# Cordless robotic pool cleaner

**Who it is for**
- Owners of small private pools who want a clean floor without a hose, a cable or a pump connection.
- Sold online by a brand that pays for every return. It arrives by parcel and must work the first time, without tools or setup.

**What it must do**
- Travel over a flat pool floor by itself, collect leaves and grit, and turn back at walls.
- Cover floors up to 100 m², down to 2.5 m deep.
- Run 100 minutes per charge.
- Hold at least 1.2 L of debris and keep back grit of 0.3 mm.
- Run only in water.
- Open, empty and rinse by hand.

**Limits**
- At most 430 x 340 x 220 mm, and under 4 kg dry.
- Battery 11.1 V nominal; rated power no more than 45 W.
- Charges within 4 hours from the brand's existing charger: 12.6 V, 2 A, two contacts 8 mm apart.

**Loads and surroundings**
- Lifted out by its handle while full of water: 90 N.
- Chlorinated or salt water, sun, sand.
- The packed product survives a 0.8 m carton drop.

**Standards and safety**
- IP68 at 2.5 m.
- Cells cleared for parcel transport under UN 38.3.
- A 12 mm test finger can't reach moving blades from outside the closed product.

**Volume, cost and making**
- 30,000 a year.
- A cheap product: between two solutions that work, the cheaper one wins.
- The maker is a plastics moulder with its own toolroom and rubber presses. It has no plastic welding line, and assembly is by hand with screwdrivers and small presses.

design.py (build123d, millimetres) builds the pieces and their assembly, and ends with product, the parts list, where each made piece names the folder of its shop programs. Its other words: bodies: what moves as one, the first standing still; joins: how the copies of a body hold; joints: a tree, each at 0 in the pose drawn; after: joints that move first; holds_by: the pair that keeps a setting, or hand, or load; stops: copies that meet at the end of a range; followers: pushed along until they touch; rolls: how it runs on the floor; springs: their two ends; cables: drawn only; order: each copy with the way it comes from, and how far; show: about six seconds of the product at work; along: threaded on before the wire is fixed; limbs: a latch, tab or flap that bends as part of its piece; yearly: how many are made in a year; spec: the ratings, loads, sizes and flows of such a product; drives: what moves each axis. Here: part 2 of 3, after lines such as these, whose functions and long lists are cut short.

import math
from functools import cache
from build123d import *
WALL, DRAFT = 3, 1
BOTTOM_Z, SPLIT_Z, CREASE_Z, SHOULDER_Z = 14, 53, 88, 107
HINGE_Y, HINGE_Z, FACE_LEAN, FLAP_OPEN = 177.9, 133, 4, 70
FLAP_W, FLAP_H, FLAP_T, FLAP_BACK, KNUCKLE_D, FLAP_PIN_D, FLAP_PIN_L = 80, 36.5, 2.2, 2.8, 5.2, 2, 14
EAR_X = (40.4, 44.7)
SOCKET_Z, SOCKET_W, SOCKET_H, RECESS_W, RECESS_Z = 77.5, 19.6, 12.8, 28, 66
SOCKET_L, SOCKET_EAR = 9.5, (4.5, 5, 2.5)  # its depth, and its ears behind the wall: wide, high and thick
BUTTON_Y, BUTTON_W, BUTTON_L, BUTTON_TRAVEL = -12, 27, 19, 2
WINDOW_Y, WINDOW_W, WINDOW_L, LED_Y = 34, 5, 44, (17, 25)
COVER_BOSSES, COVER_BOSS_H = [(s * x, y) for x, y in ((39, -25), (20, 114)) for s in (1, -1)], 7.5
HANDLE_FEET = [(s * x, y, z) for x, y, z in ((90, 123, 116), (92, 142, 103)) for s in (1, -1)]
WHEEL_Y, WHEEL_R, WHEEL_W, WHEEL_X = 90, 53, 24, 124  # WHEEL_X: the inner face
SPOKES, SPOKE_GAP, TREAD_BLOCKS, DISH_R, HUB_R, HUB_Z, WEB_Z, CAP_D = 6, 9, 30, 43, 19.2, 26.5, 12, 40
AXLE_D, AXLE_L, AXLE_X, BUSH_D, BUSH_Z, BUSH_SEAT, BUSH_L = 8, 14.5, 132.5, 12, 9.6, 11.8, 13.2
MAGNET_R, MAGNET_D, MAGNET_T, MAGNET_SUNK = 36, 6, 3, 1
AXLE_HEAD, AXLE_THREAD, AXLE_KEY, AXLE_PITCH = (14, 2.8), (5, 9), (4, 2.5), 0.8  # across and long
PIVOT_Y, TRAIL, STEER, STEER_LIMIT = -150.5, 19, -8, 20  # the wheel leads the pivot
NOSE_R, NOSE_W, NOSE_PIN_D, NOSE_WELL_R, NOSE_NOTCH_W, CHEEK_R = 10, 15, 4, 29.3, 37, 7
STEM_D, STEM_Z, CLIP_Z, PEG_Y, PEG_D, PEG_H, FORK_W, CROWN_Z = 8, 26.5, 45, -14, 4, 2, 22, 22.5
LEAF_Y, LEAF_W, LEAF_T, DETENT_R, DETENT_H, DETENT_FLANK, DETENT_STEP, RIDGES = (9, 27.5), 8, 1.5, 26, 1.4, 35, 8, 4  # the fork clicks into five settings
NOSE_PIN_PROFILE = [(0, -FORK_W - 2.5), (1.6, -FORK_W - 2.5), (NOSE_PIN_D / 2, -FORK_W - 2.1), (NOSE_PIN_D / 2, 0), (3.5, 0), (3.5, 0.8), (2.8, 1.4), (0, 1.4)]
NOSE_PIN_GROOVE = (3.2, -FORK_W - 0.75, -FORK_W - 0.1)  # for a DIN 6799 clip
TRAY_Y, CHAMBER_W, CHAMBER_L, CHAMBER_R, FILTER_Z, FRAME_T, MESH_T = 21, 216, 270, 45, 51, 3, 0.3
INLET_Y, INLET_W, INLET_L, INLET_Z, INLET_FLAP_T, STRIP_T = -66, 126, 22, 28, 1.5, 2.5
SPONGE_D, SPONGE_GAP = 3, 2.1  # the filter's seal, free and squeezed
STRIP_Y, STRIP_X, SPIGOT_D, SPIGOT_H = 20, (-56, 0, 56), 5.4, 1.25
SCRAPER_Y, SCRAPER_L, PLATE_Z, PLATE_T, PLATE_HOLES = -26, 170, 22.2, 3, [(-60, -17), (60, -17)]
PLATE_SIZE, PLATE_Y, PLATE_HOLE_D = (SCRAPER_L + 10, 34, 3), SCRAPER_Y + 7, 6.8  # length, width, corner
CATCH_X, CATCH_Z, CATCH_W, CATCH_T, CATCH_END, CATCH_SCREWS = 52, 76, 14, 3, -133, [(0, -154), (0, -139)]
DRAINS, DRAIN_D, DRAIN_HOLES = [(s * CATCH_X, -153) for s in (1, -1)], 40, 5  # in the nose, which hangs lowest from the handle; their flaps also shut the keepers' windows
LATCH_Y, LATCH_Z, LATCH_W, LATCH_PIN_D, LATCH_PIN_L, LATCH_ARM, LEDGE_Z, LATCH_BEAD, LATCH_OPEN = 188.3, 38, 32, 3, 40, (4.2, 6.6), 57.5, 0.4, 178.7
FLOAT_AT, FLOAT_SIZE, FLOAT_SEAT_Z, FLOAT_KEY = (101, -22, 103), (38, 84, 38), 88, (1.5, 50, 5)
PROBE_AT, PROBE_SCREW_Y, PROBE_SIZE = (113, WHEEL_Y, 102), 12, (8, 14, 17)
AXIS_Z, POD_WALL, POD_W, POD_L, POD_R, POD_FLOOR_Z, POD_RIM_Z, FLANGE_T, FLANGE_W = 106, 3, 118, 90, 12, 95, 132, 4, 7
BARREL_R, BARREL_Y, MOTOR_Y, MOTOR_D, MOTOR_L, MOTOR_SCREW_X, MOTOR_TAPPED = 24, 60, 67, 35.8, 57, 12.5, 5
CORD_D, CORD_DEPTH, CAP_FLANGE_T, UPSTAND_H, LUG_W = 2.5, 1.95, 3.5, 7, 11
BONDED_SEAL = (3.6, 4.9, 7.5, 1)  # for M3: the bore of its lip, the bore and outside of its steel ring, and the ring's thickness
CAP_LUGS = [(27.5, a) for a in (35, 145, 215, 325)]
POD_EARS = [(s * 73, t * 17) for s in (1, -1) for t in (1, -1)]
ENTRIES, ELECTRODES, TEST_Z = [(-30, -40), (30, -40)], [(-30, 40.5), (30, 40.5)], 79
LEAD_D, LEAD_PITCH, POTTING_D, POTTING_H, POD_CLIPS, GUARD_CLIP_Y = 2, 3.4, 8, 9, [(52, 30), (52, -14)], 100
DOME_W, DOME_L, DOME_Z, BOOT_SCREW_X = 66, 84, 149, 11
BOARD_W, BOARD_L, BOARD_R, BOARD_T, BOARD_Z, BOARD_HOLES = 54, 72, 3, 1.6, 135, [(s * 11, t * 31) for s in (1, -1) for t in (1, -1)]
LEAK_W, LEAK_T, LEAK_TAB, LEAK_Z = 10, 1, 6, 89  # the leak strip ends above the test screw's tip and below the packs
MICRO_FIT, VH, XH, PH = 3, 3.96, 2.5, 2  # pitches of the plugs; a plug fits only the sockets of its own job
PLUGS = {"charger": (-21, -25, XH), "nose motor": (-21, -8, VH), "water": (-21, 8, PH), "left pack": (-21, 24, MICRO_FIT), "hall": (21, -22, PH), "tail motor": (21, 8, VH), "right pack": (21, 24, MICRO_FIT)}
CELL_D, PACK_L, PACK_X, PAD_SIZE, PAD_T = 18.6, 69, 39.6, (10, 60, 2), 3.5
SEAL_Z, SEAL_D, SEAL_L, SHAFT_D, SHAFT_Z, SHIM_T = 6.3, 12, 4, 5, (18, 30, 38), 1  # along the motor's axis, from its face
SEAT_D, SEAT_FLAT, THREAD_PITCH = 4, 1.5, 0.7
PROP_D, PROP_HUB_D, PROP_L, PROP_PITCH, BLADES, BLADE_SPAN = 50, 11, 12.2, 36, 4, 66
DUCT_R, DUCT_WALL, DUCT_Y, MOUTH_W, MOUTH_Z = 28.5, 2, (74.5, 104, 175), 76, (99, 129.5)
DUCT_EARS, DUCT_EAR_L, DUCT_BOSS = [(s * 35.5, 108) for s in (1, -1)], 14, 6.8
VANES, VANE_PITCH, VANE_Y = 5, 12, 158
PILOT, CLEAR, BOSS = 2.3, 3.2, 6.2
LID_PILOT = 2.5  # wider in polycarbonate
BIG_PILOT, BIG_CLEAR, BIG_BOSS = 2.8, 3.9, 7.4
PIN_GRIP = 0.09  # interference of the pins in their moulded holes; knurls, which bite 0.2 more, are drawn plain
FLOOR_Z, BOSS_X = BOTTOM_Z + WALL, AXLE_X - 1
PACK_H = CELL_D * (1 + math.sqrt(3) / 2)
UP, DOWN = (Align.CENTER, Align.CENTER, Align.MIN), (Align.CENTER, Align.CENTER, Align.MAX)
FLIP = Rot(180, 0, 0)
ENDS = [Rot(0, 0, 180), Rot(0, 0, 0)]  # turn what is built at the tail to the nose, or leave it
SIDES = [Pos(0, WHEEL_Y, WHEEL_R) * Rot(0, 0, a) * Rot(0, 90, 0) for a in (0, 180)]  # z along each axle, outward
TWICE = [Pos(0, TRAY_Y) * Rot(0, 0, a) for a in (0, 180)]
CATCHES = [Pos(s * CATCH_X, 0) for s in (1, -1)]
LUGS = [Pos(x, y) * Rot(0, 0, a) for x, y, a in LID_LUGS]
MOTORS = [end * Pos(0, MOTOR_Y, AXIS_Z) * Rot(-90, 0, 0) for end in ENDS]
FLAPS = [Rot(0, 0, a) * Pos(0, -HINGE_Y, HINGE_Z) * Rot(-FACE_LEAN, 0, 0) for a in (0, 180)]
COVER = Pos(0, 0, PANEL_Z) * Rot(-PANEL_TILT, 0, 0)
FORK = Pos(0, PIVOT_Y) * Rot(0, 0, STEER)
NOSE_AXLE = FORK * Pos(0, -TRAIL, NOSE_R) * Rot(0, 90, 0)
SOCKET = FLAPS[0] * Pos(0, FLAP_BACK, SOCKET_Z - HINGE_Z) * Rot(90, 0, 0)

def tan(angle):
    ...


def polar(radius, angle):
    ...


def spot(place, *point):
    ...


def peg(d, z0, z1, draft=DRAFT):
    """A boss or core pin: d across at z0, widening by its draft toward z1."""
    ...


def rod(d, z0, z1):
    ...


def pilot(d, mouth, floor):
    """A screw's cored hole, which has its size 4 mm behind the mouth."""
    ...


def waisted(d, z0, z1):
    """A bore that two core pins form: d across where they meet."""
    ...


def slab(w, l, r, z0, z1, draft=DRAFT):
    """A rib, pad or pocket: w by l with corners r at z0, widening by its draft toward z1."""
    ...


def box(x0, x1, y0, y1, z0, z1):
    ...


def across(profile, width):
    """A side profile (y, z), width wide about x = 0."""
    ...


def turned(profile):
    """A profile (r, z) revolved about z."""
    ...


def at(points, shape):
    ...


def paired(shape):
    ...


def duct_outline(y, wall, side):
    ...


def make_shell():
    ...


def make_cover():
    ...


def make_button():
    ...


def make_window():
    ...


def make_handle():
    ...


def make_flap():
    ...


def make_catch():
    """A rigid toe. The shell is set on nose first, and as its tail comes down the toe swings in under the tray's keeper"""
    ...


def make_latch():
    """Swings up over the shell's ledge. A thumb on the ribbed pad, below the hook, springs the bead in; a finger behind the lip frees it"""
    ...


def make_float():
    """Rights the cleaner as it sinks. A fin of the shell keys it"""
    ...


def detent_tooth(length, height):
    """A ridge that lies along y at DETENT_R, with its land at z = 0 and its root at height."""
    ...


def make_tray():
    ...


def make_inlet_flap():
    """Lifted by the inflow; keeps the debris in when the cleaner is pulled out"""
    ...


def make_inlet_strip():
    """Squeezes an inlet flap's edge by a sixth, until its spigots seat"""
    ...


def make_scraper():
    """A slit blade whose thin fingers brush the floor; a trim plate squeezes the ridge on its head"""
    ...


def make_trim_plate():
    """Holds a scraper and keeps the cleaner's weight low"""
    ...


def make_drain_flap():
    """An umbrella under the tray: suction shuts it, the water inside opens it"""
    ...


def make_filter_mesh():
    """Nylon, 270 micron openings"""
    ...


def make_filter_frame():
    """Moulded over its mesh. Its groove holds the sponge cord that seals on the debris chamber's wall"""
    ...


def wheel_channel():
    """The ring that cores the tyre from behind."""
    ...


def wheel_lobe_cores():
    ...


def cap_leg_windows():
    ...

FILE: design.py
def make_wheel():
    face, half = WHEEL_W + 2, 180 / SPOKES
    with BuildSketch() as window:  # between two pairs of spokes
        corner = (SPOKE_GAP / 2 + 2.2) / math.sin(math.radians(half))
        Polygon((corner, 0), (corner + 60, -60 * tan(half)), (corner + 60, 60 * tan(half)), align=None)
        with Locations((HUB_R + 10, 0)):
            Rectangle(DISH_R - HUB_R - 6, 80, align=(Align.MIN, Align.CENTER), mode=Mode.INTERSECT)
    with BuildPart() as cell:
        extrude(offset(Pos(0, 0, WEB_Z + 1) * window.sketch, 2.2, kind=Kind.INTERSECTION, mode=Mode.PRIVATE), face - WEB_Z - 1, taper=1)
        add(rod(2 * DISH_R + 3, 0, 30), mode=Mode.INTERSECT)
    with BuildPart() as opening:
        extrude(Pos(0, 0, WEB_Z - 1) * window.sketch, face - WEB_Z + 2, taper=-1)
        add(peg(2 * DISH_R - 4, WEB_Z - 1, face + 1, 6), mode=Mode.INTERSECT)
    with BuildPart() as wheel:
        add(turned([(DISH_R + 0.2, 0), (WHEEL_R - 1.5, 0), (WHEEL_R - 0.5, 1.5), (WHEEL_R, WEB_Z), (WHEEL_R - 0.5, WHEEL_W - 2.5), (WHEEL_R - 2.5, WHEEL_W), (DISH_R + 3, face), (DISH_R + 0.5, face),
                    (DISH_R - 0.8, WEB_Z + WALL), (HUB_R + 4, WEB_Z + WALL), (HUB_R + 3.7, HUB_Z), (HUB_R + 0.2, HUB_Z), (HUB_R, WEB_Z + WALL), (BUSH_D / 2 + 2.7, WEB_Z + WALL), (BUSH_D / 2 + 2.5, BUSH_Z + BUSH_SEAT), (BUSH_D / 2, BUSH_Z + BUSH_SEAT),
                    (BUSH_D / 2, BUSH_Z), (BUSH_D / 2 + 2.5, BUSH_Z), (BUSH_D / 2 + 2.7, WEB_Z), (DISH_R - 0.3, WEB_Z)]))
        with PolarLocations(0, SPOKES, half):
            add(cell.part)
        with PolarLocations(HUB_R + 4.6, SPOKES):
            add(slab(7, 7.4, 1.5, HUB_Z - 0.3, WEB_Z + 1))
        add(Pos(MAGNET_R, 0) * peg(9.6, 0, WEB_Z + 1))
        with PolarLocations(0, SPOKES, half):
            add(opening.part, mode=Mode.SUBTRACT)
        add([wheel_channel(), *wheel_lobe_cores(), *cap_leg_windows(), Pos(MAGNET_R, 0) * (rod(MAGNET_D + 0.1, 0, MAGNET_SUNK + MAGNET_T) + peg(4.2, WEB_Z, 3))], mode=Mode.SUBTRACT)
        with PolarLocations(WHEEL_R + 1, TREAD_BLOCKS):
            add(slab(4.4, 2.8, 0, WEB_Z + 1, face, 2), mode=Mode.SUBTRACT)
        with PolarLocations(WHEEL_R + 1, TREAD_BLOCKS, 180 / TREAD_BLOCKS):
            add(slab(4.4, 2.8, 0, WEB_Z - 1, -1, 2), mode=Mode.SUBTRACT)
    return wheel.part


def make_hub_cap():
    hook, leg = WEB_Z - HUB_Z - 0.05, HUB_R - 0.15
    with BuildPart() as legs:  # their barbs are ramped, so that the cap can be prised off
        add(turned([(leg - 1.7, 0.5), (leg - 1.4, hook - 3), (leg - 0.3, hook - 3), (leg + 0.75, hook - 1.1), (leg + 0.75, hook - 0.45), (leg, hook + 0.1), (leg, 0.5)]))
        add(slab(60, 10.4, 0, hook - 3, 0.5), mode=Mode.INTERSECT)
    with BuildPart() as cap:
        with BuildSketch(Plane.XZ):
            with BuildLine():
                Polyline((0, 2.4), (0, 0), (CAP_D / 2, 0), (CAP_D / 2, 1.2))
                TangentArc((0, 2.4), (CAP_D / 2, 1.2), tangent=(1, 0))
            make_face()
        revolve(axis=Axis.Z)
        add(legs.part)
        add(slab(23, 1.6, 0.7, 1.2, 3, 5), mode=Mode.SUBTRACT)
    return cap.part


def bush_bore():
    return waisted(AXLE_D + 0.2, -1, BUSH_L) + peg(AXLE_D + 1.8, BUSH_L - 3.2, BUSH_L)


def make_bush():
    """Runs wet on the axle. It is pressed in up to its flange, and the ring on its thin end springs out behind the hub"""
    r, ring = BUSH_D / 2 + 0.04, BUSH_SEAT + 0.1
    with BuildPart() as bush:
        add(turned([(0, -1), (8, -1), (8, 0), (r, 0), (r, ring), (r + 0.28, ring), (r + 0.28, ring + 0.3), (r - 0.15, BUSH_L), (0, BUSH_L)]))
        add(bush_bore(), mode=Mode.SUBTRACT)
    return bush.part


def make_wheel_axle():
    """A shouldered screw, M5, with a locking patch on its thread"""
    (head, high), (thread, long), (key, deep) = AXLE_HEAD, AXLE_THREAD, AXLE_KEY
    with BuildPart() as axle:
        add(turned([(0, -long), (thread / 2 - 0.5, -long), (thread / 2, 0.6 - long), (thread / 2, 0), (AXLE_D / 2, 0), (AXLE_D / 2, AXLE_L), (head / 2, AXLE_L), (head / 2, AXLE_L + high - 0.5), (head / 2 - 0.5, AXLE_L + high), (0, AXLE_L + high)]))
        with BuildSketch(Plane.XY.offset(AXLE_L + high)):
            RegularPolygon(key / 2, 6, major_radius=False)
        extrude(amount=-deep, mode=Mode.SUBTRACT)
    return axle.part


def make_nose_wheel():
    side, bore = NOSE_W / 2, NOSE_PIN_D / 2 + 0.11
    with BuildPart() as wheel:
        with BuildSketch(Plane.XZ):
            with BuildLine():
                Polyline((NOSE_R, 0), (NOSE_R - 0.3, side - 1.2))
                TangentArc((NOSE_R - 0.3, side - 1.2), (NOSE_R - 1.6, side), tangent=(-0.05, 1))
                Polyline((NOSE_R - 1.6, side), (NOSE_R - 2.6, side), (NOSE_R - 2.8, 1.2), (bore + 2.4, 1.2), (bore + 2.2, side + 0.2), (bore + 0.08, side + 0.2), (bore, 0), (NOSE_R, 0))
            make_face()
            mirror(about=Plane.XZ)
        revolve(axis=Axis.Z)
    return wheel.part


def fork_gap():
    return slab(NOSE_W + 0.9, 70, 0, CROWN_Z, -20, 0.6) + peg(3.4, CLIP_Z - 2.5, 2 * NOSE_R, 0.6)


def make_fork():
    """Set by hand. The tooth on its leaf drops between two ridges of the tray, where it has 2.5 degrees of play, so that the runs out and back differ."""
    (root, tip), neck = LEAF_Y, STEM_D / 2 - 0.18
    with BuildPart() as fork:
        with BuildSketch(Plane.YZ):
            with Locations((-TRAIL, NOSE_R)):
                Circle(CHEEK_R)
            Polygon((-TRAIL - CHEEK_R, NOSE_R), (-TRAIL + CHEEK_R * 0.88, NOSE_R - CHEEK_R * 0.47), (root, CROWN_Z - 0.5), (root, CROWN_Z + 3), (-TRAIL - CHEEK_R, CROWN_Z + 3), align=None)
        extrude(amount=FORK_W / 2, both=True, taper=0.6)
        with BuildSketch(Plane.YZ):
            Polygon((root - 1, CROWN_Z - 0.5), (tip, CROWN_Z - 0.5), (tip, CROWN_Z + LEAF_T), (root + 2, CROWN_Z + LEAF_T), (root - 1, CROWN_Z + 2.8), align=None)
        extrude(amount=LEAF_W / 2, both=True, taper=0.6)
        add(Pos(0, 0, STEM_Z - 0.2) * detent_tooth(2.8, CROWN_Z + 1 - STEM_Z))
        add(turned([(0, CROWN_Z + 1), (7, CROWN_Z + 1), (7, STEM_Z), (STEM_D / 2, STEM_Z), (neck, CLIP_Z), (2.5, CLIP_Z), (2.5, CLIP_Z + 0.8), (neck, CLIP_Z + 0.8), (neck, CLIP_Z + 1.8), (3, CLIP_Z + 2.8), (0, CLIP_Z + 2.8)]))
        add(Pos(0, PEG_Y) * rod(PEG_D, CROWN_Z + 1, STEM_Z + PEG_H))
        add([fork_gap(), Pos(0, -TRAIL, NOSE_R) * Rot(0, 90, 0) * rod(NOSE_PIN_D - PIN_GRIP, -FORK_W, FORK_W)], mode=Mode.SUBTRACT)
    return fork.part


def make_nose_axle():
    with BuildPart() as pin:
        add(turned(NOSE_PIN_PROFILE))
        add(rod(2 * NOSE_PIN_D, *NOSE_PIN_GROOVE[1:]) - rod(*NOSE_PIN_GROOVE), mode=Mode.SUBTRACT)
    return pin.part


# ---------------------------------------------------------------- pod and jets

def along_y(shape):
    """A shape built along z, laid on the motors' axis."""
    return Pos(0, 0, AXIS_Z) * Rot(-90, 0, 0) * shape


def pod_room(wall=0.0):
    """The dry room, with the trough under the motors; with a wall, the tub round it."""
    taper = lambda z: slab(POD_W + 2 * wall, POD_L + 2 * wall, POD_R + wall, POD_RIM_Z, z, -DRAFT)
    trough = along_y(rod(2 * (BARREL_R - 3.5 + wall), -BARREL_Y, BARREL_Y)) & taper(70) & box(-40, 40, -70, 70, 70, AXIS_Z - 4)
    return taper(POD_FLOOR_Z - wall) + trough


def cord_path():
    middle = FLANGE_W / 2
    return POD_W + 2 * middle, POD_L + 2 * middle, POD_R + middle


def pod_flange(z, draft=DRAFT):
    """The flange and its lugs, from the joint of tub and lid to z."""
    return [slab(POD_W + 2 * FLANGE_W, POD_L + 2 * FLANGE_W, POD_R + FLANGE_W, POD_RIM_Z, z, draft), *(lug * Pos(0, -2) * slab(LUG_W, 12, 2, POD_RIM_Z, z, draft) for lug in LUGS)]


def barrel_bore():
    r = BARREL_R - 4
    return along_y(turned([(0, POD_L / 2 - 2), (r - 0.17, POD_L / 2 - 2), (r, BARREL_Y - 0.5), (r + 0.3, BARREL_Y), (0, BARREL_Y)]))


def lead_clip(leads, root, tip):
    """Two prongs that pinch leads which run along y."""
    return at([(s * (leads * LEAD_D / 2 + 0.8), 0) for s in (1, -1)], slab(1.5, 6, 0.5, tip, root))


def lead_holes(d, z0, z1):
    return at([(s * LEAD_PITCH / 2, 0) for s in (1, -1)], rod(d, z0, z1))


def make_pod_body():
    """The sealed tub, with a barrel for each motor"""
    w, l, r = cord_path()
    under, cup, boss = POD_FLOOR_Z - POD_WALL, POD_FLOOR_Z - POD_WALL - POTTING_H - 1, POD_RIM_Z - 13
    with BuildPart() as pod:
        add([pod_room(POD_WALL), *pod_flange(POD_RIM_Z - FLANGE_T)])
        add(at([(x - math.copysign(3, x), y) for x, y in POD_EARS], slab(15, 9, 3, POD_RIM_Z, POD_RIM_Z - FLANGE_T)))
        lugs = [Rot(0, 0, a) * Pos(radius - 2, 0) * slab(BOSS + 3.8, BOSS - 0.2, 2.9, BARREL_Y, POD_L / 2 + 1, 0.6) for radius, a in CAP_LUGS]
        add([end * along_y(s) for end in ENDS for s in (Rot(0, 0, CAP_LUGS[0][1]) * peg(2 * BARREL_R - 0.3, BARREL_Y, POD_L / 2 + 1, 0.6), *lugs)])
        with Locations(*LUGS):
            add([peg(BOSS - 0.2, boss, POD_RIM_Z - 1, 0.6), Pos(0, -4.5) * slab(1.6, 8, 0, boss + 1, POD_RIM_Z - 1)])
        add(at(ENTRIES, peg(POTTING_D + 3.4, cup, under + 1)) + [peg(BONDED_SEAL[2] + 1, TEST_Z, AXIS_Z - BARREL_R + 2)])
        with Locations(*[(s * x, y) for x, y in POD_CLIPS for s in (1, -1)]):
            add(lead_clip(1, under + 1, under - 5))
        add([pod_room(), *(end * barrel_bore() for end in ENDS)], mode=Mode.SUBTRACT)
        add(at([(s * (PACK_X + 5), t * (PACK_L / 2 + 1.3)) for s in (1, -1) for t in (1, -1)], slab(10, 1.6, 0, POD_FLOOR_Z + 8, POD_FLOOR_Z - 1)))  # cradles of the packs
        add(at([(s * (PACK_X - CELL_D - 0.9), 0) for s in (1, -1)], slab(1.4, 50, 0, POD_FLOOR_Z + 6, POD_FLOOR_Z - 1)))
        with BuildSketch(Plane.XY.offset(POD_RIM_Z)):
            RectangleRounded(w + 3.3, l + 3.3, r + 1.65)
            RectangleRounded(w - 3.3, l - 3.3, r - 1.65, mode=Mode.SUBTRACT)
        extrude(amount=-CORD_DEPTH, mode=Mode.SUBTRACT)
        holes = [lug * pilot(PILOT, POD_RIM_Z, boss + 2) for lug in LUGS] + at(POD_EARS, rod(BIG_CLEAR, POD_RIM_Z - FLANGE_T, POD_RIM_Z))
        holes += [end * along_y(Pos(polar(*lug)) * pilot(PILOT, BARREL_Y, BARREL_Y - 12)) for end in ENDS for lug in CAP_LUGS]
        holes += [Pos(x, y) * hole for x, y in ENTRIES for hole in (peg(POTTING_D, under, cup), *lead_holes(LEAD_D + 0.1, under, POD_FLOOR_Z))]  # the leads stop their holes against the resin
        add(holes + at(ELECTRODES, rod(3.1, under, POD_FLOOR_Z)) + [rod(PILOT, TEST_Z, POD_FLOOR_Z)], mode=Mode.SUBTRACT)
    return pod.part


def dome_room():
    return slab(DOME_W - 2 * POD_WALL, DOME_L - 2 * POD_WALL, 5, DOME_Z - POD_WALL, POD_RIM_Z - 3)


def lid_band(outer, inner, z0, z1):
    """A wall whose faces lie so far outside the dry room's rim at z0, thickening toward z1."""
    out, within = (slab(POD_W + 2 * by, POD_L + 2 * by, POD_R + by, z0, z1, way) for by, way in ((outer, DRAFT), (inner, -DRAFT)))
    return out - within


def make_pod_lid():
    """Clear, so that the lamps shine through; it carries the board. An upstand over the O-ring stiffens it, and a lip keeps the leads off the ring"""
    face, top = POD_RIM_Z + POD_WALL, POD_RIM_Z + POD_WALL + UPSTAND_H
    gusset = across([(-6.5, face - 1), (3.4, face - 1), (3.4, face + 0.5), (-5.5, top - 0.3), (-6.5, top - 0.3)], 4) & slab(1.5, 20, 0, top, face - 1)
    boot = [(s * BOOT_SCREW_X, BUTTON_Y) for s in (1, -1)]
    with BuildPart() as lid:
        add(pod_flange(face, -DRAFT))
        add([slab(DOME_W, DOME_L, 8, DOME_Z, POD_RIM_Z + 1), lid_band(FLANGE_W / 2 + 1, FLANGE_W / 2 - 1, top, face - 1), lid_band(-0.4, -1.9, POD_RIM_Z - 2, POD_RIM_Z + 1)])
        with Locations(*LUGS):
            add(at([(s * (LUG_W / 2 - 1.3), 0) for s in (1, -1)], gusset))
        add(dome_room(), mode=Mode.SUBTRACT)
        add(at(BOARD_HOLES, peg(BOSS - 0.4, BOARD_Z, DOME_Z - 1)) + at(boot, peg(BOSS - 0.4, DOME_Z - 8.5, DOME_Z - 1)))
        holes = [lug * rod(CLEAR, POD_RIM_Z, face) for lug in LUGS] + at(BOARD_HOLES, pilot(LID_PILOT, BOARD_Z, DOME_Z - POD_WALL)) + at(boot, pilot(LID_PILOT, DOME_Z, DOME_Z - 7))
        add(holes + [Pos(0, BUTTON_Y) * rod(8, DOME_Z - POD_WALL, DOME_Z)], mode=Mode.SUBTRACT)
    return lid.part


def make_boot():
    """Seals the switch and springs the button. Its soft tip takes up the tolerances and gives after the click; water at 2.5 m presses it with only 0.7 N"""
    with BuildPart() as boot:
        add(turned([(0, -4.3), (0.8, -4.3), (1.8, 0), (1.9, 1.4), (3.9, 0.3), (4.2, 0), (6.8, 0), (6.8, 1.5), (4.2, 1.5), (3.9, 1.1), (1.9, 2.3), (1.7, 5.2), (0, 5.2)]))
    return boot.part


def make_boot_ring():
    """Squeezes the boot's rim by a fifth"""
    with BuildPart() as ring:
        with BuildSketch():
            RectangleRounded(2 * BOOT_SCREW_X + 8, 18, 7)
            Circle(4.3, mode=Mode.SUBTRACT)
            with GridLocations(2 * BOOT_SCREW_X, 0, 2, 1):
                Circle(CLEAR / 2, mode=Mode.SUBTRACT)
        extrude(amount=3.2, taper=DRAFT)
        add(rod(14.8, 0, 1.2), mode=Mode.SUBTRACT)
    return ring.part


def make_board():
    with BuildPart() as board:
        with BuildSketch():
            RectangleRounded(BOARD_W, BOARD_L, BOARD_R)
            with Locations(*BOARD_HOLES):
                Circle(CLEAR / 2, mode=Mode.SUBTRACT)
            Rectangle(LEAK_TAB + 0.2, LEAK_T + 0.2, mode=Mode.SUBTRACT)
        extrude(amount=BOARD_T)
    return board.part


def make_leak_strip():
    """Hangs from the board between the motors, with two bare contacts at its foot in the trough. Its tab is soldered in the board's slot"""
    foot = LEAK_Z - BOARD_Z + BOARD_T
    with BuildPart() as strip:
        add([box(-LEAK_W / 2, LEAK_W / 2, -LEAK_T / 2, LEAK_T / 2, foot, 0), box(-LEAK_TAB / 2, LEAK_TAB / 2, -LEAK_T / 2, LEAK_T / 2, -1, BOARD_T + 0.5)])
    return strip.part


def make_pack_pad():
    """Foam between a pack and the lid"""
    with BuildPart() as pad:
        with BuildSketch():
            RectangleRounded(*PAD_SIZE)
        extrude(amount=PAD_T)
    return pad.part


def make_motor_cap():
    """Carries a motor by its 13 mm pilot and two M3 holes, and two 5 x 12 x 4 lip seals with grease between them"""
    seat, r, bore, mouth = BARREL_Y - MOTOR_Y, MOTOR_D / 2 + 0.4, BARREL_R - 4.1, SEAL_Z + 2 * SEAL_L + 0.7
    with BuildPart() as cap:
        with BuildSketch(Plane.XY.offset(seat)):
            Circle(BARREL_R + 0.6)
            for radius, angle in CAP_LUGS:
                with Locations(polar(radius - 2, angle)):
                    SlotOverall(12, 8, rotation=angle)
        extrude(amount=CAP_FLANGE_T, taper=DRAFT)
        add([peg(2 * (r + POD_WALL), POD_WALL, seat + 1), peg(SEAL_D + 4.8, mouth, POD_WALL - 1, 0.6), peg(2 * bore - 0.4, seat - 3, seat, 3)])
        add(turned([(0, seat - 4), (r + 0.2, seat - 4), (r, 0), (6.6, 0), (6.54, 4.8), (3.2, 4.8), (3.2, SEAL_Z), (SEAL_D / 2 - 0.08, SEAL_Z), (SEAL_D / 2, mouth - 0.6), (SEAL_D / 2 + 0.3, mouth), (0, mouth)]), mode=Mode.SUBTRACT)
        add(rod(2 * bore + 5.6, seat, seat + 1.55) - rod(2 * bore, seat, seat + 1.55), mode=Mode.SUBTRACT)  # for an O-ring 40 x 2
        add(at([polar(*lug) for lug in CAP_LUGS], peg(CLEAR, seat, 0)), mode=Mode.SUBTRACT)
        add(at([(s * MOTOR_SCREW_X, 0) for s in (1, -1)], rod(3.1, 0, POD_WALL)), mode=Mode.SUBTRACT)
    return cap.part


def blade(low, high, reach=None):
    """One blade, lofted along its helix; low and high are its faces' heights over the helix, in thicknesses."""
    wires = []
    for k, tip in enumerate((0.8, 0.94, 0.99, 1, 0.99, 0.94, 0.8)):
        angle = BLADE_SPAN * (k / 6 - 0.5)
        z, root, r = PROP_L / 2 - angle * PROP_PITCH / 360, PROP_HUB_D / 2 - 1, reach or tip * PROP_D / 2
        wires.append(Rot(0, 0, angle) * Wire.make_polygon([(root, 0, z + low * 2.8), (r, 0, z + low * 1.5), (r, 0, z + high * 1.5), (root, 0, z + high * 2.8)]))
    return Solid.make_loft(wires)


def make_propeller():
    """Four blades of 36 mm pitch"""
    with BuildPart() as propeller:
        add(turned([(0, 0), (PROP_HUB_D / 2 - 0.1, 0), (PROP_HUB_D / 2, PROP_L / 2), (PROP_HUB_D / 2 - 0.1, PROP_L), (0, PROP_L)]))
        with PolarLocations(0, BLADES, 45):
            add(blade(-0.5, 0.5))
        add(waisted(SEAT_D + 0.02, 0, PROP_L) - box(SEAT_FLAT + 0.05, 5, -5, 5, 0, PROP_L), mode=Mode.SUBTRACT)
    return propeller.part


@cache
def duct_half(side, wall=0.0):
    """Half of the way from the propeller's ring to the mouth; with a wall, the water in it."""
    wires = []
    for k in range(17):
        arch = duct_outline(DUCT_Y[0] - 4 + k * 7, wall, side)
        ends, past = [arch @ 0, arch @ 1], Vector(0, 0, -side)
        wires.append(Wire([arch, *Wire.make_polygon([ends[1], *([ends[1] + past, ends[0] + past] if wall else []), ends[0]], close=False).edges()]))
    return Solid.make_loft(wires)


def duct_length(side):
    return across([(DUCT_Y[0], AXIS_Z - side), (DUCT_Y[0] + 0.6, AXIS_Z + side * 32), (DUCT_Y[2] + 1.5 - (2.3 if side > 0 else 0.6), AXIS_Z + side * 32), (DUCT_Y[2] + 1.5, AXIS_Z - side)], 100)


def duct_slots(side):
    return at([(x, DUCT_Y[0] + y) for x in (-16.5, 0, 16.5) for y in (4, 9.3)], slab(13.6, 2.8, 1, AXIS_Z + side * 6, AXIS_Z + side * 32, 0.7))


def duct_shell(side, fins=(), longer=0):
    with BuildPart() as vanes:  # they straighten the jet and keep fingers out
        with GridLocations(VANE_PITCH, 0, VANES, 1):
            add(Pos(0, VANE_Y) * slab(1.6, 14, 0.7, AXIS_Z, AXIS_Z + side * 32, 0.55))
        add(duct_half(side, DUCT_WALL / 2), mode=Mode.INTERSECT)
    with BuildPart() as half:
        add(duct_half(side))
        add(duct_length(side), mode=Mode.INTERSECT)
        with BuildSketch(Plane.XY.offset(AXIS_Z)):
            with Locations((0, DUCT_EARS[0][1] - longer / 2)):
                RectangleRounded(2 * DUCT_EARS[0][0] + 11, DUCT_EAR_L + longer, 5)
            with Locations(*DUCT_EARS):
                Circle(BIG_CLEAR / 2, mode=Mode.SUBTRACT)
        extrude(amount=side * WALL)
        for fin in fins:
            add(fin)
        add(duct_half(side, DUCT_WALL), mode=Mode.SUBTRACT)
        add(duct_slots(side), mode=Mode.SUBTRACT)
        add(vanes.part)
    return half.part


def make_duct():
    """The upper half of a jet's way. As it plugs into the mouth, the collars on its ears seat on the shell's bosses"""
    ear = AXIS_Z + WALL
    collar = (peg(DUCT_BOSS + 3, ear + 1.8, ear - 1) - rod(DUCT_BOSS + 0.25, ear - 1, ear + 1.8)) & box(-6, 6, -6, 0, ear - 1, ear + 1.8)
    return duct_shell(1, at(DUCT_EARS, collar))


def make_guard():
    """The lower half, screwed on after the pod; two blocks locate it on the upper half. At the nose its fins stand behind the socket's ears"""
    wide, high, thick = SOCKET_EAR
    _, y, z = spot(ENDS[0] * SOCKET, 0, high / 2, -WALL - thick - 0.1)
    side = across([(y, z - high), (y - 3, z - high), (y - 24, AXIS_Z - 6), (y - 24, AXIS_Z), (y + 0.3, AXIS_Z)], 60)
    fin = Pos((SOCKET_W + wide) / 2, y) * slab(1.6, 60, 0, z - high, MOUTH_Z[0] + 4, 0.55) & side
    block = Pos(DUCT_R + 3.7, DUCT_EARS[0][1] - DUCT_EAR_L / 2 - 1.3) * slab(6.6, 2, 0.5, AXIS_Z + 2.5, AXIS_Z - 0.5, 3)
    clip = [Pos(0, GUARD_CLIP_Y) * prong for prong in lead_clip(2, AXIS_Z - DUCT_R + 1.5, AXIS_Z - DUCT_R - 4.5)]
    return duct_shell(-1, paired(fin) + paired(block) + clip, 3)


# ---------------------------------------------------------------- bought parts

def make_screw(d, length, head, high, tip):
    with BuildPart() as screw:
        add(turned([(0, -length), (d * (0.1 if tip > 1 else 0.38), -length), (d / 2, tip - length), (d / 2, 0), (head / 2, 0), (head / 2, high * 0.55), (head * 0.32, high), (0, high)]))
        with BuildSketch(Plane.XY.offset(high)):
            Rectangle(head * 0.52, d * 0.2)
            Rectangle(d * 0.2, head * 0.52)
        extrude(amount=-high * 0.6, mode=Mode.SUBTRACT)
    return screw.part


def make_tapping_screw(d, length):
    return make_screw(d, length, 1.9 * d, 0.83 * d, 0.8 * d)


def make_machine_screw(length):
    return make_screw(3, length, 5.6, 2.4, 0.36)


def make_ring(bore, outside, thick):
    with BuildPart() as ring:
        Cylinder(outside / 2, thick, align=UP)
        if bore:
            Hole(bore / 2)
    return ring.part


def make_nut(d, flats, high, collar):
    with BuildPart() as nut:
        with BuildSketch():
            RegularPolygon(flats / 2, 6, major_radius=False)
        extrude(amount=high)
        add(peg(flats - 1.4, high + collar, high, 15))
        Hole(d / 2)
    return nut.part


def make_e_clip(groove, outside, thick):
    with BuildPart() as clip:
        add(make_ring(groove, outside, thick))
        add(box(-0.42 * groove, 0.42 * groove, 0, outside, 0, thick), mode=Mode.SUBTRACT)
    return clip.part


def make_dowel(d, length):
    with BuildPart() as pin:
        Cylinder(d / 2, length, align=UP)
        chamfer(pin.edges().filter_by(GeomType.CIRCLE), d / 10)
    return pin.part


def make_insert():
    with BuildPart() as insert:
        Cylinder(3, 8, align=DOWN)
        Hole(AXLE_THREAD[0] / 2)
    return insert.part


def make_o_ring(bore, cord):
    with BuildPart() as ring:
        Torus((bore + cord) / 2, cord / 2)
    return ring.part


def make_cord(d, w, l, r):
    """A seal of round cord, as it lies in its groove."""
    with BuildSketch() as path:
        RectangleRounded(w, l, r)
    path = path.wire()
    with BuildPart() as ring:
        with BuildSketch(Plane(path @ 0, z_dir=path % 0)):
            Circle(d / 2)
        sweep(path=path)
    return ring.part


def make_lip_seal():
    with BuildPart() as seal:
        r, lip = SEAL_D / 2, SHAFT_D / 2
        add(turned([(r - 0.3, 0), (r, 0.5), (r, SEAL_L - 0.4), (r - 0.3, SEAL_L), (r - 0.8, SEAL_L), (r - 0.9, 1.2), (lip + 1.4, 1.2), (lip + 1.2, 1.7), (lip + 1.8, 2.4), (lip + 1.8, 3), (lip + 1.3, 3.8), (lip + 1, 3.8), (lip, 2.9), (lip + 0.8, 1.2), (lip + 0.9, 0)]))
    return seal.part


def make_seal_lip():
    """The rubber of a bonded seal, as it is before the screw's head flattens it to its ring."""
    bore, ring, _, thick = BONDED_SEAL
    with BuildPart() as lip:
        add(turned([(bore / 2, -0.15), (ring / 2 - 0.25, -0.15), (ring / 2, 0.1), (ring / 2, thick - 0.1), (ring / 2 - 0.25, thick + 0.15), (bore / 2, thick + 0.15)]))
    return lip.part


def make_motor():
    with BuildPart() as motor:
        Cylinder(MOTOR_D / 2, MOTOR_L - 7, align=DOWN)
        fillet(motor.faces().sort_by(Axis.Z)[-1].edges(), 0.9)
        add([rod(MOTOR_D - 1, -MOTOR_L, -7), rod(13, -MOTOR_L - 3, 4.5)])
        add(at([(s * 11.8, 0) for s in (1, -1)], box(-0.2, 0.2, -1.8, 1.8, -MOTOR_L - 6, -MOTOR_L)))  # terminals
        add([rod(SHAFT_D + 0.04, -5.5, 5), *at([(s * MOTOR_SCREW_X, 0) for s in (1, -1)], rod(3, -MOTOR_TAPPED, 0))], mode=Mode.SUBTRACT)
    return motor.part


def make_motor_shaft():
    """Hardened and ground where the seals run; it drives the propeller by a flat."""
    shoulder, seat, tip = SHAFT_Z
    with BuildPart() as shaft:
        add(turned([(0, -5.4), (SHAFT_D / 2, -5.4), (SHAFT_D / 2, shoulder), (SEAT_D / 2, shoulder), (SEAT_D / 2, tip - 0.5), (SEAT_D / 2 - 0.5, tip), (0, tip)]))
        add(box(SEAT_FLAT, SHAFT_D, -SHAFT_D, SHAFT_D, shoulder + SHIM_T, tip), mode=Mode.SUBTRACT)
    return shaft.part


def make_pack():
    """Three 18650 cells and their protection board in a sleeve."""
    with BuildPart() as pack:
        with BuildSketch(Plane.XZ):
            with Locations((-CELL_D / 2, CELL_D / 2), (CELL_D / 2, CELL_D / 2), (0, PACK_H - CELL_D / 2)):
                Circle(CELL_D / 2)
            Polygon((-CELL_D * 0.84, CELL_D * 0.7), (-CELL_D / 2, CELL_D * 0.1), (CELL_D / 2, CELL_D * 0.1), (CELL_D * 0.84, CELL_D * 0.7), (CELL_D * 0.34, CELL_D * 1.56), (-CELL_D * 0.34, CELL_D * 1.56), align=None)
        extrude(amount=PACK_L / 2, both=True)
    return pack.part


def make_switch():
    with BuildPart() as switch:
        Box(6, 6, 3.5, align=UP)
        Cylinder(1.75, 9.5, align=UP)
        with GridLocations(7, 4.5, 2, 2):
            Box(2, 0.7, 0.3, align=UP)
    return switch.part


def make_solder_tag():
    with BuildPart() as tag:
        with BuildSketch():
            Circle(2.75)
            with Locations((6, 0)):
                SlotOverall(12, 3)
            Circle(1.6, mode=Mode.SUBTRACT)
            with Locations((10.5, 0)):
                Circle(0.7, mode=Mode.SUBTRACT)
        extrude(amount=0.3)
    return tag.part


def make_potting():
    with BuildPart() as plug:
        add(peg(POTTING_D, 0, -POTTING_H))
        add(lead_holes(LEAD_D, 0, -POTTING_H), mode=Mode.SUBTRACT)  # filled by the leads
    return plug.part

def make_socket():
    wide, high, thick = SOCKET_EAR
    with BuildPart() as socket:
        add([slab(SOCKET_W, SOCKET_H, 2, -SOCKET_L, 2, 0), slab(SOCKET_W + 2 * wide, high, 0, -WALL - thick, -WALL, 0)])
        add(slab(SOCKET_W - 4.8, SOCKET_H - 4.2, 1.2, -5, 2, 0) - box(-1.2, 1.2, -6, -2.6, -5, 2), mode=Mode.SUBTRACT)
        add(at([(-4, 0), (4, 0)], make_socket_pin()), mode=Mode.SUBTRACT)
    return socket.part


def make_socket_pin():
    with BuildPart() as pin:
        add([rod(2, -8, 0.5), rod(3, -8, -7)])
        fillet(pin.edges().group_by(Axis.Z)[-1], 0.8)
    return pin.part


def make_probe():
    w, l, h = PROBE_SIZE
    with BuildPart() as probe:
        Box(w, l, h, align=DOWN)
        Box(w, 2 * PROBE_SCREW_Y + w, WALL, align=DOWN)
        with GridLocations(0, 2 * PROBE_SCREW_Y, 1, 2):
            Hole(CLEAR / 2)
    return probe.part


# ---------------------------------------------------------------- assembly

ABOVE, BELOW, NOSE, TAIL, RIGHT, LEFT = (0, 0, 1), (0, 0, -1), (0, -1, 0), (0, 1, 0), (1, 0, 0), (-1, 0, 0)
POD_UNDER, TAG_Z, PLATE_TOP = POD_FLOOR_Z - POD_WALL, POD_FLOOR_Z + 0.5, PLATE_Z + PLATE_T
PLATE_SCREWS = [t * Pos(x, y, PLATE_TOP) for t in TWICE for x, y in PLATE_HOLES]
FLOAT_SCREWS = [Pos(s * FLOAT_AT[0], FLOAT_AT[1], FLOAT_SEAT_Z) * FLIP for s in (1, -1)]
PROBES = [Pos(s * PROBE_AT[0], *PROBE_AT[1:]) for s in (1, -1)]
ON_SEAL = Pos(0, 0, BONDED_SEAL[3])
MOTOR_SCREWS = [m * Pos(s * MOTOR_SCREW_X, 0, POD_WALL) for m in MOTORS for s in (1, -1)]
SEALED_SCREWS = [Pos(x, y, POD_UNDER) * FLIP for x, y in ELECTRODES] + [Pos(0, 0, TEST_Z) * FLIP]

if __name__ == "__main__":
    medium, long, large = make_tapping_screw(2.9, 9.5), make_tapping_screw(2.9, 13), make_tapping_screw(3.5, 13)
    wheel, hub_cap, bush, axle, insert, thrust_washer, magnet = make_wheel(), make_hub_cap(), make_bush(), make_wheel_axle(), make_insert(), make_ring(5.3, 10, 1), make_ring(0, MAGNET_D, MAGNET_T)
    flap, flap_pin, catch, trim_float, probe, washer = make_flap(), make_dowel(FLAP_PIN_D, FLAP_PIN_L), make_catch(), make_float(), make_probe(), make_ring(3.2, 9, 0.8)
    inlet_flap, strip, scraper, plate, drain = make_inlet_flap(), make_inlet_strip(), make_scraper(), make_trim_plate(), make_drain_flap()
    motor, motor_shaft, motor_cap, lip_seal, shim, propeller = make_motor(), make_motor_shaft(), make_motor_cap(), make_lip_seal(), make_ring(SEAT_D + 0.05, 8, SHIM_T), make_propeller()
    duct, guard, pack, pad, potting, tag, socket_pin = make_duct(), make_guard(), make_pack(), make_pack_pad(), make_potting(), make_solder_tag(), make_socket_pin()
    motor_screw, electrode, cap_ring, nut, lock_nut = make_machine_screw(8), make_machine_screw(10), make_o_ring(40, 2), make_nut(3, 5.5, 2.4, 1.6), make_nut(4, 7, 3.2, 1.8)
    magnet_potting, seal_ring, seal_lip, tag_washer = make_ring(0, MAGNET_D + 0.1, MAGNET_SUNK), make_ring(*BONDED_SEAL[1:]), make_seal_lip(), make_ring(3.2, 7, 0.5)
    assembly = Compound(children=[
        Location() * make_tray(),  # Tray-1
        *[t * Pos(0, SCRAPER_Y, FLOOR_Z) * scraper for t in TWICE],  # Scraper
        *[t * Pos(0, PLATE_Y, PLATE_Z) * plate for t in TWICE],  # Trim plate
        *[p * washer for p in PLATE_SCREWS + FLOAT_SCREWS],  # Washer
        *[p * Pos(0, 0, 0.8) * medium for p in PLATE_SCREWS],  # Plate screw
        *[t * Pos(0, INLET_Y, INLET_Z) * inlet_flap for t in TWICE],  # Inlet flap
        *[t * Pos(0, INLET_Y + STRIP_Y, INLET_Z + SPIGOT_H) * strip for t in TWICE],  # Inlet strip
        *[t * Pos(x, INLET_Y + STRIP_Y, INLET_Z + SPIGOT_H + STRIP_T) * long for t in TWICE for x in STRIP_X],  # Strip screw
        *[Pos(x, y, BOTTOM_Z) * drain for x, y in DRAINS],  # Drain flap
        *[s * Pos(0, 0, BOSS_X) * insert for s in SIDES],  # Axle insert
        *[s * Pos(0, 0, BOSS_X) * thrust_washer for s in SIDES],  # Thrust washer
        *[s * Pos(0, 0, WHEEL_X) * Rot(0, 0, 90) * wheel for s in SIDES],  # Wheel
        *[s * Pos(0, 0, WHEEL_X + BUSH_Z) * bush for s in SIDES],  # Bush
        *[s * Pos(0, MAGNET_R, WHEEL_X + MAGNET_SUNK) * magnet for s in SIDES],  # Magnet
        *[s * Pos(0, MAGNET_R, WHEEL_X) * magnet_potting for s in SIDES],  # Magnet potting
        *[s * Pos(0, 0, AXLE_X) * axle for s in SIDES],  # Wheel axle
        *[s * Pos(0, 0, WHEEL_X + HUB_Z) * Rot(0, 0, 90) * hub_cap for s in SIDES],  # Hub cap
        FORK * make_fork(),  # Fork-1
        FORK * Pos(0, 0, CLIP_Z + 0.05) * make_e_clip(5, 11, 0.7),  # Stem clip-1
        NOSE_AXLE * make_nose_wheel(),  # Nose wheel-1
        NOSE_AXLE * Pos(0, 0, FORK_W / 2) * make_nose_axle(),  # Nose axle-1
        NOSE_AXLE * Pos(0, 0, -FORK_W / 2 - 0.72) * Rot(0, 0, 90) * make_e_clip(3.2, 7, 0.6),  # Axle clip-1
        Pos(0, LATCH_Y, LATCH_Z) * make_latch(),  # Latch-1
        Pos(-LATCH_PIN_L / 2, LATCH_Y, LATCH_Z) * Rot(0, 90, 0) * make_dowel(LATCH_PIN_D, LATCH_PIN_L),  # Latch pin-1
        Pos(0, TRAY_Y, FILTER_Z) * make_filter_frame(),  # Filter frame-1
        Pos(0, TRAY_Y, FILTER_Z) * make_filter_mesh(),  # Filter mesh-1
        Pos(0, TRAY_Y, FILTER_Z - SPONGE_GAP / 2) * make_cord(SPONGE_D, CHAMBER_W - 2, CHAMBER_L - 2, CHAMBER_R - 1),  # Filter seal-1
        Location() * make_shell(),  # Shell-1
        COVER * make_cover(),  # Cover-1
        *[COVER * Pos(x, y, -COVER_BOSS_H - 0.8 * WALL) * FLIP * medium for x, y in COVER_BOSSES],  # Cover screw
        COVER * Pos(0, BUTTON_Y) * make_button(),  # Button-1
        COVER * Pos(0, WINDOW_Y) * make_window(),  # Light window-1
        Location() * make_handle(),  # Handle-1
        *[Pos(x, y, z - WALL) * FLIP * large for x, y, z in HANDLE_FEET],  # Handle screw
        *[f * flap for f in FLAPS],  # Outlet flap
        *[f * Rot(0, s * 90, 0) * Pos(0, 0, EAR_X[1] - FLAP_PIN_L) * flap_pin for f in FLAPS for s in (1, -1)],  # Flap pin
        SOCKET * make_socket(),  # Charging socket-1
        *[SOCKET * Pos(x, 0) * socket_pin for x in (-4, 4)],  # Socket pin
        *[c * catch for c in CATCHES],  # Catch
        *[c * Pos(x, y, CATCH_Z - CATCH_T) * FLIP * long for c in CATCHES for x, y in CATCH_SCREWS],  # Catch screw
        *[Pos(s * FLOAT_AT[0], *FLOAT_AT[1:]) * trim_float for s in (1, -1)],  # Float
        *[p * Pos(0, 0, 0.8) * medium for p in FLOAT_SCREWS],  # Float screw
        *[p * probe for p in PROBES],  # Hall probe
        *[p * Pos(0, t * PROBE_SCREW_Y, -WALL) * FLIP * medium for p in PROBES for t in (1, -1)],  # Probe screw
        *[end * duct for end in ENDS],  # Duct
        *[end * guard for end in ENDS],  # Guard
        *[end * Pos(x, y, AXIS_Z - WALL) * FLIP * large for end in ENDS for x, y in DUCT_EARS],  # Guard screw
        Location() * make_pod_body(),  # Pod body-1
        *[Pos(x, y, POD_RIM_Z - FLANGE_T) * FLIP * large for x, y in POD_EARS],  # Pod screw
        Pos(0, 0, POD_RIM_Z - CORD_DEPTH / 2) * make_cord(CORD_D, *cord_path()),  # Pod seal-1
        Location() * make_pod_lid(),  # Pod lid-1
        *[lug * Pos(0, 0, POD_RIM_Z + POD_WALL) * long for lug in LUGS],  # Lid screw
        Pos(0, BUTTON_Y, DOME_Z) * make_boot(),  # Switch boot-1
        Pos(0, BUTTON_Y, DOME_Z) * make_boot_ring(),  # Boot ring-1
        *[Pos(s * BOOT_SCREW_X, BUTTON_Y, DOME_Z + 3.2) * medium for s in (1, -1)],  # Ring screw
        Pos(0, 0, BOARD_Z - BOARD_T) * make_board(),  # Board-1
        Pos(0, 0, BOARD_Z - BOARD_T) * make_leak_strip(),  # Leak strip-1
        Pos(0, BUTTON_Y, BOARD_Z) * make_switch(),  # Push switch-1
        *[Pos(x, y, BOARD_Z - BOARD_T) * FLIP * medium for x, y in BOARD_HOLES],  # Board screw
        *[Pos(s * PACK_X, 0, POD_FLOOR_Z) * pack for s in (1, -1)],  # Battery pack
        *[Pos(s * PACK_X, 0, POD_RIM_Z - PAD_T) * pad for s in (1, -1)],  # Pack pad
        *[Pos(x, y, POD_UNDER) * potting for x, y in ENTRIES],  # Potting
        *[p * seal_ring for p in MOTOR_SCREWS + SEALED_SCREWS],  # Seal ring
        *[p * seal_lip for p in MOTOR_SCREWS + SEALED_SCREWS],  # Screw seal
        *[p * ON_SEAL * electrode for p in SEALED_SCREWS[:2]],  # Electrode
        *[Pos(x, y, POD_FLOOR_Z) * tag_washer for x, y in ELECTRODES],  # Electrode washer
        *[Pos(x, y, TAG_Z) * Rot(0, 0, 180 * (x > 0)) * tag for x, y in ELECTRODES],  # Solder tag
        *[Pos(x, y, TAG_Z + 0.3) * nut for x, y in ELECTRODES],  # Electrode nut
        SEALED_SCREWS[2] * ON_SEAL * medium,  # Test screw-1
        *[m * motor_cap for m in MOTORS],  # Motor cap
        *[m * Pos(0, 0, BARREL_Y - MOTOR_Y + 0.775) * cap_ring for m in MOTORS],  # Cap seal
        *[m * Pos(*polar(*lug), BARREL_Y - MOTOR_Y + CAP_FLANGE_T) * long for m in MOTORS for lug in CAP_LUGS],  # Cap screw
        *[m * motor for m in MOTORS],  # Motor
        *[m * motor_shaft for m in MOTORS],  # Motor shaft
        *[p * ON_SEAL * motor_screw for p in MOTOR_SCREWS],  # Motor screw
        *[m * Pos(0, 0, SEAL_Z + k * SEAL_L) * lip_seal for m in MOTORS for k in (0, 1)],  # Lip seal
        *[m * Pos(0, 0, SHAFT_Z[0]) * shim for m in MOTORS],  # Propeller shim
        *[m * Pos(0, 0, SHAFT_Z[0] + SHIM_T) * propeller for m in MOTORS],  # Propeller
        *[m * Pos(0, 0, SHAFT_Z[0] + SHIM_T + PROP_L) * lock_nut for m in MOTORS],  # Propeller nut
    ])


# ---------------------------------------------------------------- product

def made(name, material, finish, **more):
    return {name: {"folder": name.lower().replace(" ", "_"), "material": material, "finish": finish, **more}}


def stainless(size, *names):
    return {name: {"bought": size, "material": "stainless steel 316", "finish": "stainless steel"} for name in names}


def copies(name, first, last):
    return [f"{name}-{k}" for k in range(first, last + 1)]


def put(names, way=None, travel=30, **more):
    return {"put": [names] if isinstance(names, str) else names, **({"from": way, "travel": travel} if way else {}), **more}


def lead(d, colour, *points):
    return {"d": d, "finish": f"{colour} rubber", "through": [["frame", p, way] for p, way in points]}


def twin(route, d=1.5):
    """A red and a black core, side by side along route(1) and route(-1)."""
    return [lead(d, colour, *route(s)) for s, colour in ((1, "red"), (-1, "black"))]


def plug(name, pin):
    """Into a plug from below, and on to its pad; pin counts half pitches from the plug's middle."""
    x, y, pitch = PLUGS[name]
    return [((x, y + pin * pitch / 2, BOARD_Z - BOARD_T - down), ABOVE) for down in (10 if pitch > XH else 6, 0.2)]


def entry(k, side):
    """Up through a potted cup in the pod's floor."""
    x, y = ENTRIES[k]
    return [((x + side * LEAD_PITCH / 2, y, z), ABOVE) for z in (POD_UNDER - POTTING_H - 1.5, POD_FLOOR_Z + 6)]


def clipped(x, y, z, way):
    """Straight through a clip."""
    return [((x, y + dy * way[1], z), way) for dy in (-4, 4)]


def sealed(first, last, out):
    return [put([f"Seal ring-{k}", f"Screw seal-{k}"], out) for k in range(first, last + 1)]


def drive_steps(k, out):
    back, first, last = tuple(-v for v in out), 2 * k - 1, 2 * k
    return [{"group": f"drive {k}", "steps": [put(f"Motor cap-{k}"), put(f"Lip seal-{first}", out), put(f"Lip seal-{last}", out), put(f"Cap seal-{k}", back), put([f"Motor-{k}", f"Motor shaft-{k}"], back, 60),
                                              *sealed(first, last, out), put(copies("Motor screw", first, last), out)]}]


def wheel_steps(k, out):
    back = tuple(-v for v in out)
    return [put(f"Axle insert-{k}", out), put(f"Thrust washer-{k}", out), {"group": f"wheel {k}", "steps": [put(f"Wheel-{k}"), put([f"Bush-{k}", f"Magnet-{k}"], back), put(f"Magnet potting-{k}", in_place="poured")]},
            put(f"@wheel {k}", out, 50), put(f"Wheel axle-{k}", out, 40), put(f"Hub cap-{k}", out)]


BLACK, GREY, BLUE, NATURAL = "#111215 plastic", "#34373f plastic", "#1f9be0 plastic", "#dfe3d5 plastic"
MOTOR = "brushed DC motor 555, 12 V 22 W, 3000 rpm under load, with a hardened stainless 5 mm shaft, flat and M4 end"
SEAL_NAME = "bonded seal M3, 3.6 x 7.5 x 1, stainless and EPDM"
SOCKET_NAME = "two-pin charging socket with ears, potted on its lead, IP68, 12.6 V 2 A"
COVER_UP, FORK_RIGHT, FACE_OUT = tuple(COVER.z_axis.direction), tuple(FORK.x_axis.direction), tuple(SOCKET.z_axis.direction)
COVER_DOWN = tuple(-v for v in COVER_UP)
TERMINAL_Y = MOTOR_Y - MOTOR_L - 4
CLIP_UNDER_POD, CLIP_UNDER_GUARD = POD_UNDER - LEAD_D / 2 - 0.5, AXIS_Z - DUCT_R - LEAD_D / 2 - 0.5
HOOK_ROOT, HOOK_BEND = LATCH_Z + 6, 6.5

product = {
    "name": "Cordless robotic pool cleaner",
    "yearly": 30000,
    "pieces": {
        **made("Tray", "ABS", GREY), **made("Shell", "ABS", BLACK), **made("Cover", "ABS", BLACK), **made("Handle", "ABS", BLUE),
        **made("Button", "ABS", BLUE), **made("Light window", "PC", "#c4cbd0 plastic"), **made("Outlet flap", "ABS", BLUE),
        **made("Catch", "ABS", BLACK), **made("Latch", "ABS", BLACK), **made("Float", "foam", "white foam"),
        **made("Scraper", "silicone", "dark grey rubber"), **made("Trim plate", "stainless steel 316", "stainless steel"),
        **made("Inlet flap", "silicone", "dark grey rubber"), **made("Inlet strip", "ABS", GREY), **made("Drain flap", "silicone", "dark grey rubber"),
        **made("Filter frame", "PP", "white plastic"), **made("Filter mesh", "fabric", "white fabric"),
        **made("Wheel", "ABS", "#1b1c1f plastic"), **made("Hub cap", "ABS", BLUE), **made("Bush", "acetal (POM)", "white plastic"),
        **made("Wheel axle", "stainless steel 316", "stainless steel", threads=[{"male": True, "d": AXLE_THREAD[0], "pitch": AXLE_PITCH, "from": [0, 0, 0], "to": [0, 0, -AXLE_THREAD[1]]}]),
        **made("Fork", "acetal (POM)", BLACK), **made("Nose wheel", "PP", "#f5380f plastic"), **made("Nose axle", "stainless steel 316", "stainless steel"),
        **made("Pod body", "PC-ABS", NATURAL), **made("Pod lid", "PC", "clear"), **made("Motor cap", "PP-GF30", NATURAL),
        **made("Switch boot", "silicone", "light grey rubber"), **made("Boot ring", "ABS", GREY), **made("Pack pad", "foam", "black foam"), **made("Board", "FR4", "green"), **made("Leak strip", "FR4", "green"),
        **made("Propeller", "PA6-GF30", "#d8c690 plastic"), **made("Duct", "ABS", BLUE), **made("Guard", "PC", "clear"),
        **stainless("TAPPING 2.9x9.5", "Plate screw", "Cover screw", "Float screw", "Probe screw", "Ring screw", "Board screw", "Test screw"),
        **stainless("TAPPING 2.9x13", "Strip screw", "Lid screw", "Cap screw", "Catch screw"),
        **stainless("TAPPING 3.5x13", "Handle screw", "Guard screw", "Pod screw"),
        **stainless("ISO7045 M3x8", "Motor screw"),  # with a locking patch, which the size can't name
        **stainless("ISO7045 M3x10", "Electrode"), **stainless("ISO7089 M3", "Electrode washer"), **stainless("ISO10511 M3", "Electrode nut"), **stainless("ISO10511 M4", "Propeller nut"),
        **stainless("shim ring DIN988 4 x 8 x 1, stainless A4", "Propeller shim"), **stainless(SEAL_NAME, "Seal ring"),
        **stainless("large washer ISO7093 M3, 9 x 0.8, stainless A4", "Washer"), **stainless("DIN6799 5", "Stem clip"), **stainless("DIN6799 3.2", "Axle clip"),
        **stainless("knurled pin 2 x 14, stainless A4", "Flap pin"), **stainless("knurled pin 3 x 40, stainless A4", "Latch pin"), **stainless("ISO7089 M5", "Thrust washer"),
        "Axle insert": {"bought": "INSERT M5x8"},
        "Magnet": {"bought": "MAGNET 6x3"},
        "Screw seal": {"bought": SEAL_NAME, "material": "rubber EPDM", "finish": "black rubber", "grams": 0.01},
        "Cap seal": {"bought": "ORING 40x2", "material": "rubber EPDM"},
        "Pod seal": {"bought": "O-ring 130 x 2.5, silicone, 50 Shore A", "material": "silicone", "finish": "white rubber", "grams": 2.4},
        "Filter seal": {"bought": "ring of closed-cell EPDM sponge cord 3 mm, 890 long", "material": "foam", "finish": "black foam", "grams": 3},
        "Lip seal": {"bought": "rotary shaft seal 5 x 12 x 4, type A, nbr, with stainless spring", "material": "rubber NBR", "finish": "black rubber", "grams": 0.8},
        "Motor": {"bought": MOTOR, "material": "steel", "finish": "zinc steel", "grams": 219,
                  "threads": [{"male": False, "d": 3, "pitch": 0.5, "from": [s * MOTOR_SCREW_X, 0, 0], "to": [s * MOTOR_SCREW_X, 0, -MOTOR_TAPPED]} for s in (1, -1)]},
        "Motor shaft": {"bought": MOTOR, "material": "stainless steel 420", "finish": "stainless steel", "grams": 5.4,
                        "threads": [{"male": True, "d": SEAT_D, "pitch": THREAD_PITCH, "from": [0, 0, SHAFT_Z[1]], "to": [0, 0, SHAFT_Z[2]]}]},
        "Battery pack": {"bought": "lithium-ion battery pack 3S1P 18650, 11.1 V 2500 mAh, with protection board and thermistor", "material": "PVC", "finish": "#2f6fc4 plastic", "grams": 145},
        "Push switch": {"bought": "tactile switch 6 x 6 x 9.5, surface mount, 1.6 N", "material": "PA6", "finish": "black plastic", "grams": 0.3},
        "Solder tag": {"bought": "solder tag M3, straight", "material": "brass C260", "finish": "tin", "grams": 0.1},
        **{name: {"bought": "epoxy potting compound", "material": "resin", "finish": "black plastic", "grams": grams} for name, grams in (("Potting", 0.5), ("Magnet potting", 0.04))},
        "Charging socket": {"bought": SOCKET_NAME, "material": "PBT-GF30", "finish": "#1d1e22 plastic", "grams": 3},
        "Socket pin": {"bought": SOCKET_NAME, "material": "brass C360", "finish": "nickel", "grams": 0.3},
        "Hall probe": {"bought": "Hall sensor probe, potted, IP68, 5 V, three-core lead", "material": "ABS", "finish": "black plastic", "grams": 4},
    },
    "bodies": {
        "frame": ["Tray-1", "Shell-1"],
        **{f"{end} propeller": [f"{n}-{k}" for n in ("Motor shaft", "Propeller shim", "Propeller", "Propeller nut")] for k, end in ((1, "nose"), (2, "tail"))},
        "nose flap": ["Outlet flap-1"], "tail flap": ["Outlet flap-2"],
        **{f"{side} wheel": [f"{n}-{k}" for n in ("Wheel", "Bush", "Magnet", "Magnet potting", "Hub cap")] for k, side in ((1, "right"), (2, "left"))},
        "fork": ["Fork-1", "Stem clip-1", "Nose axle-1", "Axle clip-1"], "nose wheel": ["Nose wheel-1"], "latch": ["Latch-1"], "button": ["Button-1"],
    },
    "joins": [
        *[[f"{a}-{k}", f"{b}-{k}", how] for k in (1, 2) for a, b, how in (("Bush", "Wheel", "press"), ("Magnet", "Wheel", "glue"), ("Magnet potting", "Wheel", "glue"), ("Hub cap", "Wheel", "snap"))],
        *[[seal, f"Motor cap-{k}", "press"] for k in (1, 2) for seal in copies("Lip seal", 2 * k - 1, 2 * k)],
        *[[f"{a}-{k}", b, how] for k in (1, 2) for a, b, how in (("Axle insert", "Tray-1", "press"), ("Drain flap", "Tray-1", "snap"), ("Potting", "Pod body-1", "glue"), ("Pack pad", "Pod lid-1", "glue"))],
        *[[pin, "Shell-1", "press"] for pin in copies("Flap pin", 1, 4)],
        ["Latch pin-1", "Tray-1", "press"], ["Light window-1", "Cover-1", "glue"], ["Filter mesh-1", "Filter frame-1", "overmould"], ["Push switch-1", "Board-1", "solder"], ["Leak strip-1", "Board-1", "solder"],
        ["Stem clip-1", "Fork-1", "snap"], ["Nose axle-1", "Fork-1", "press"], ["Axle clip-1", "Nose axle-1", "snap"],
    ],
    "joints": [
        *[{"name": f"{end} propeller", "type": "hinge", "on": "frame", "moves": f"{end} propeller", "at": spot(m, 0, 0, 0), "axis": way} for end, m, way in zip(("nose", "tail"), MOTORS, (NOSE, TAIL))],
        *[{"name": f"{end} flap", "type": "hinge", "on": "frame", "moves": f"{end} flap", "at": spot(f, 0, 0, 0), "axis": way, "range": [0, FLAP_OPEN], "holds_by": "load"} for end, f, way in zip(("nose", "tail"), FLAPS, (LEFT, RIGHT))],
        *[{"name": f"{side} wheel", "type": "hinge", "on": "frame", "moves": f"{side} wheel", "at": spot(s, 0, 0, WHEEL_X + WEB_Z), "axis": RIGHT} for side, s in zip(("right", "left"), SIDES)],
        {"name": "steering", "type": "hinge", "on": "frame", "moves": "fork", "at": [0, PIVOT_Y, STEM_Z], "axis": ABOVE, "range": [-STEER_LIMIT - STEER, STEER_LIMIT - STEER], "holds_by": ["Fork-1", "Tray-1"]},
        {"name": "nose wheel", "type": "hinge", "on": "fork", "moves": "nose wheel", "at": spot(NOSE_AXLE, 0, 0, 0), "axis": FORK_RIGHT},
        {"name": "latch", "type": "hinge", "on": "frame", "moves": "latch", "at": [0, LATCH_Y, LATCH_Z], "axis": LEFT, "range": [0, LATCH_OPEN], "after": {"latch hook": HOOK_BEND}},
        {"name": "button", "type": "slide", "on": "frame", "moves": "button", "at": spot(COVER, 0, BUTTON_Y, 0), "axis": COVER_DOWN, "range": [0, BUTTON_TRAVEL]},
    ],
    "stops": [
        *[{"joint": f"{end} flap", "at": a, "between": [f"Outlet flap-{k}", "Shell-1"]} for k, end in ((1, "nose"), (2, "tail")) for a in (0, FLAP_OPEN)],
        *[{"joint": "steering", "at": s * STEER_LIMIT - STEER, "between": ["Fork-1", "Tray-1"]} for s in (1, -1)],
        {"joint": "latch", "at": LATCH_OPEN, "between": ["Latch-1", "Tray-1"]},
        {"joint": "button", "at": 0, "between": ["Button-1", "Cover-1"]}, {"joint": "button", "at": BUTTON_TRAVEL, "between": ["Button-1", "Boot ring-1"]},
    ],
    "springs": [{"copy": "Switch boot-1", "from": ["frame", [0, BUTTON_Y, DOME_Z]], "to": ["button", [0, BUTTON_Y, DOME_Z + 5]]}],
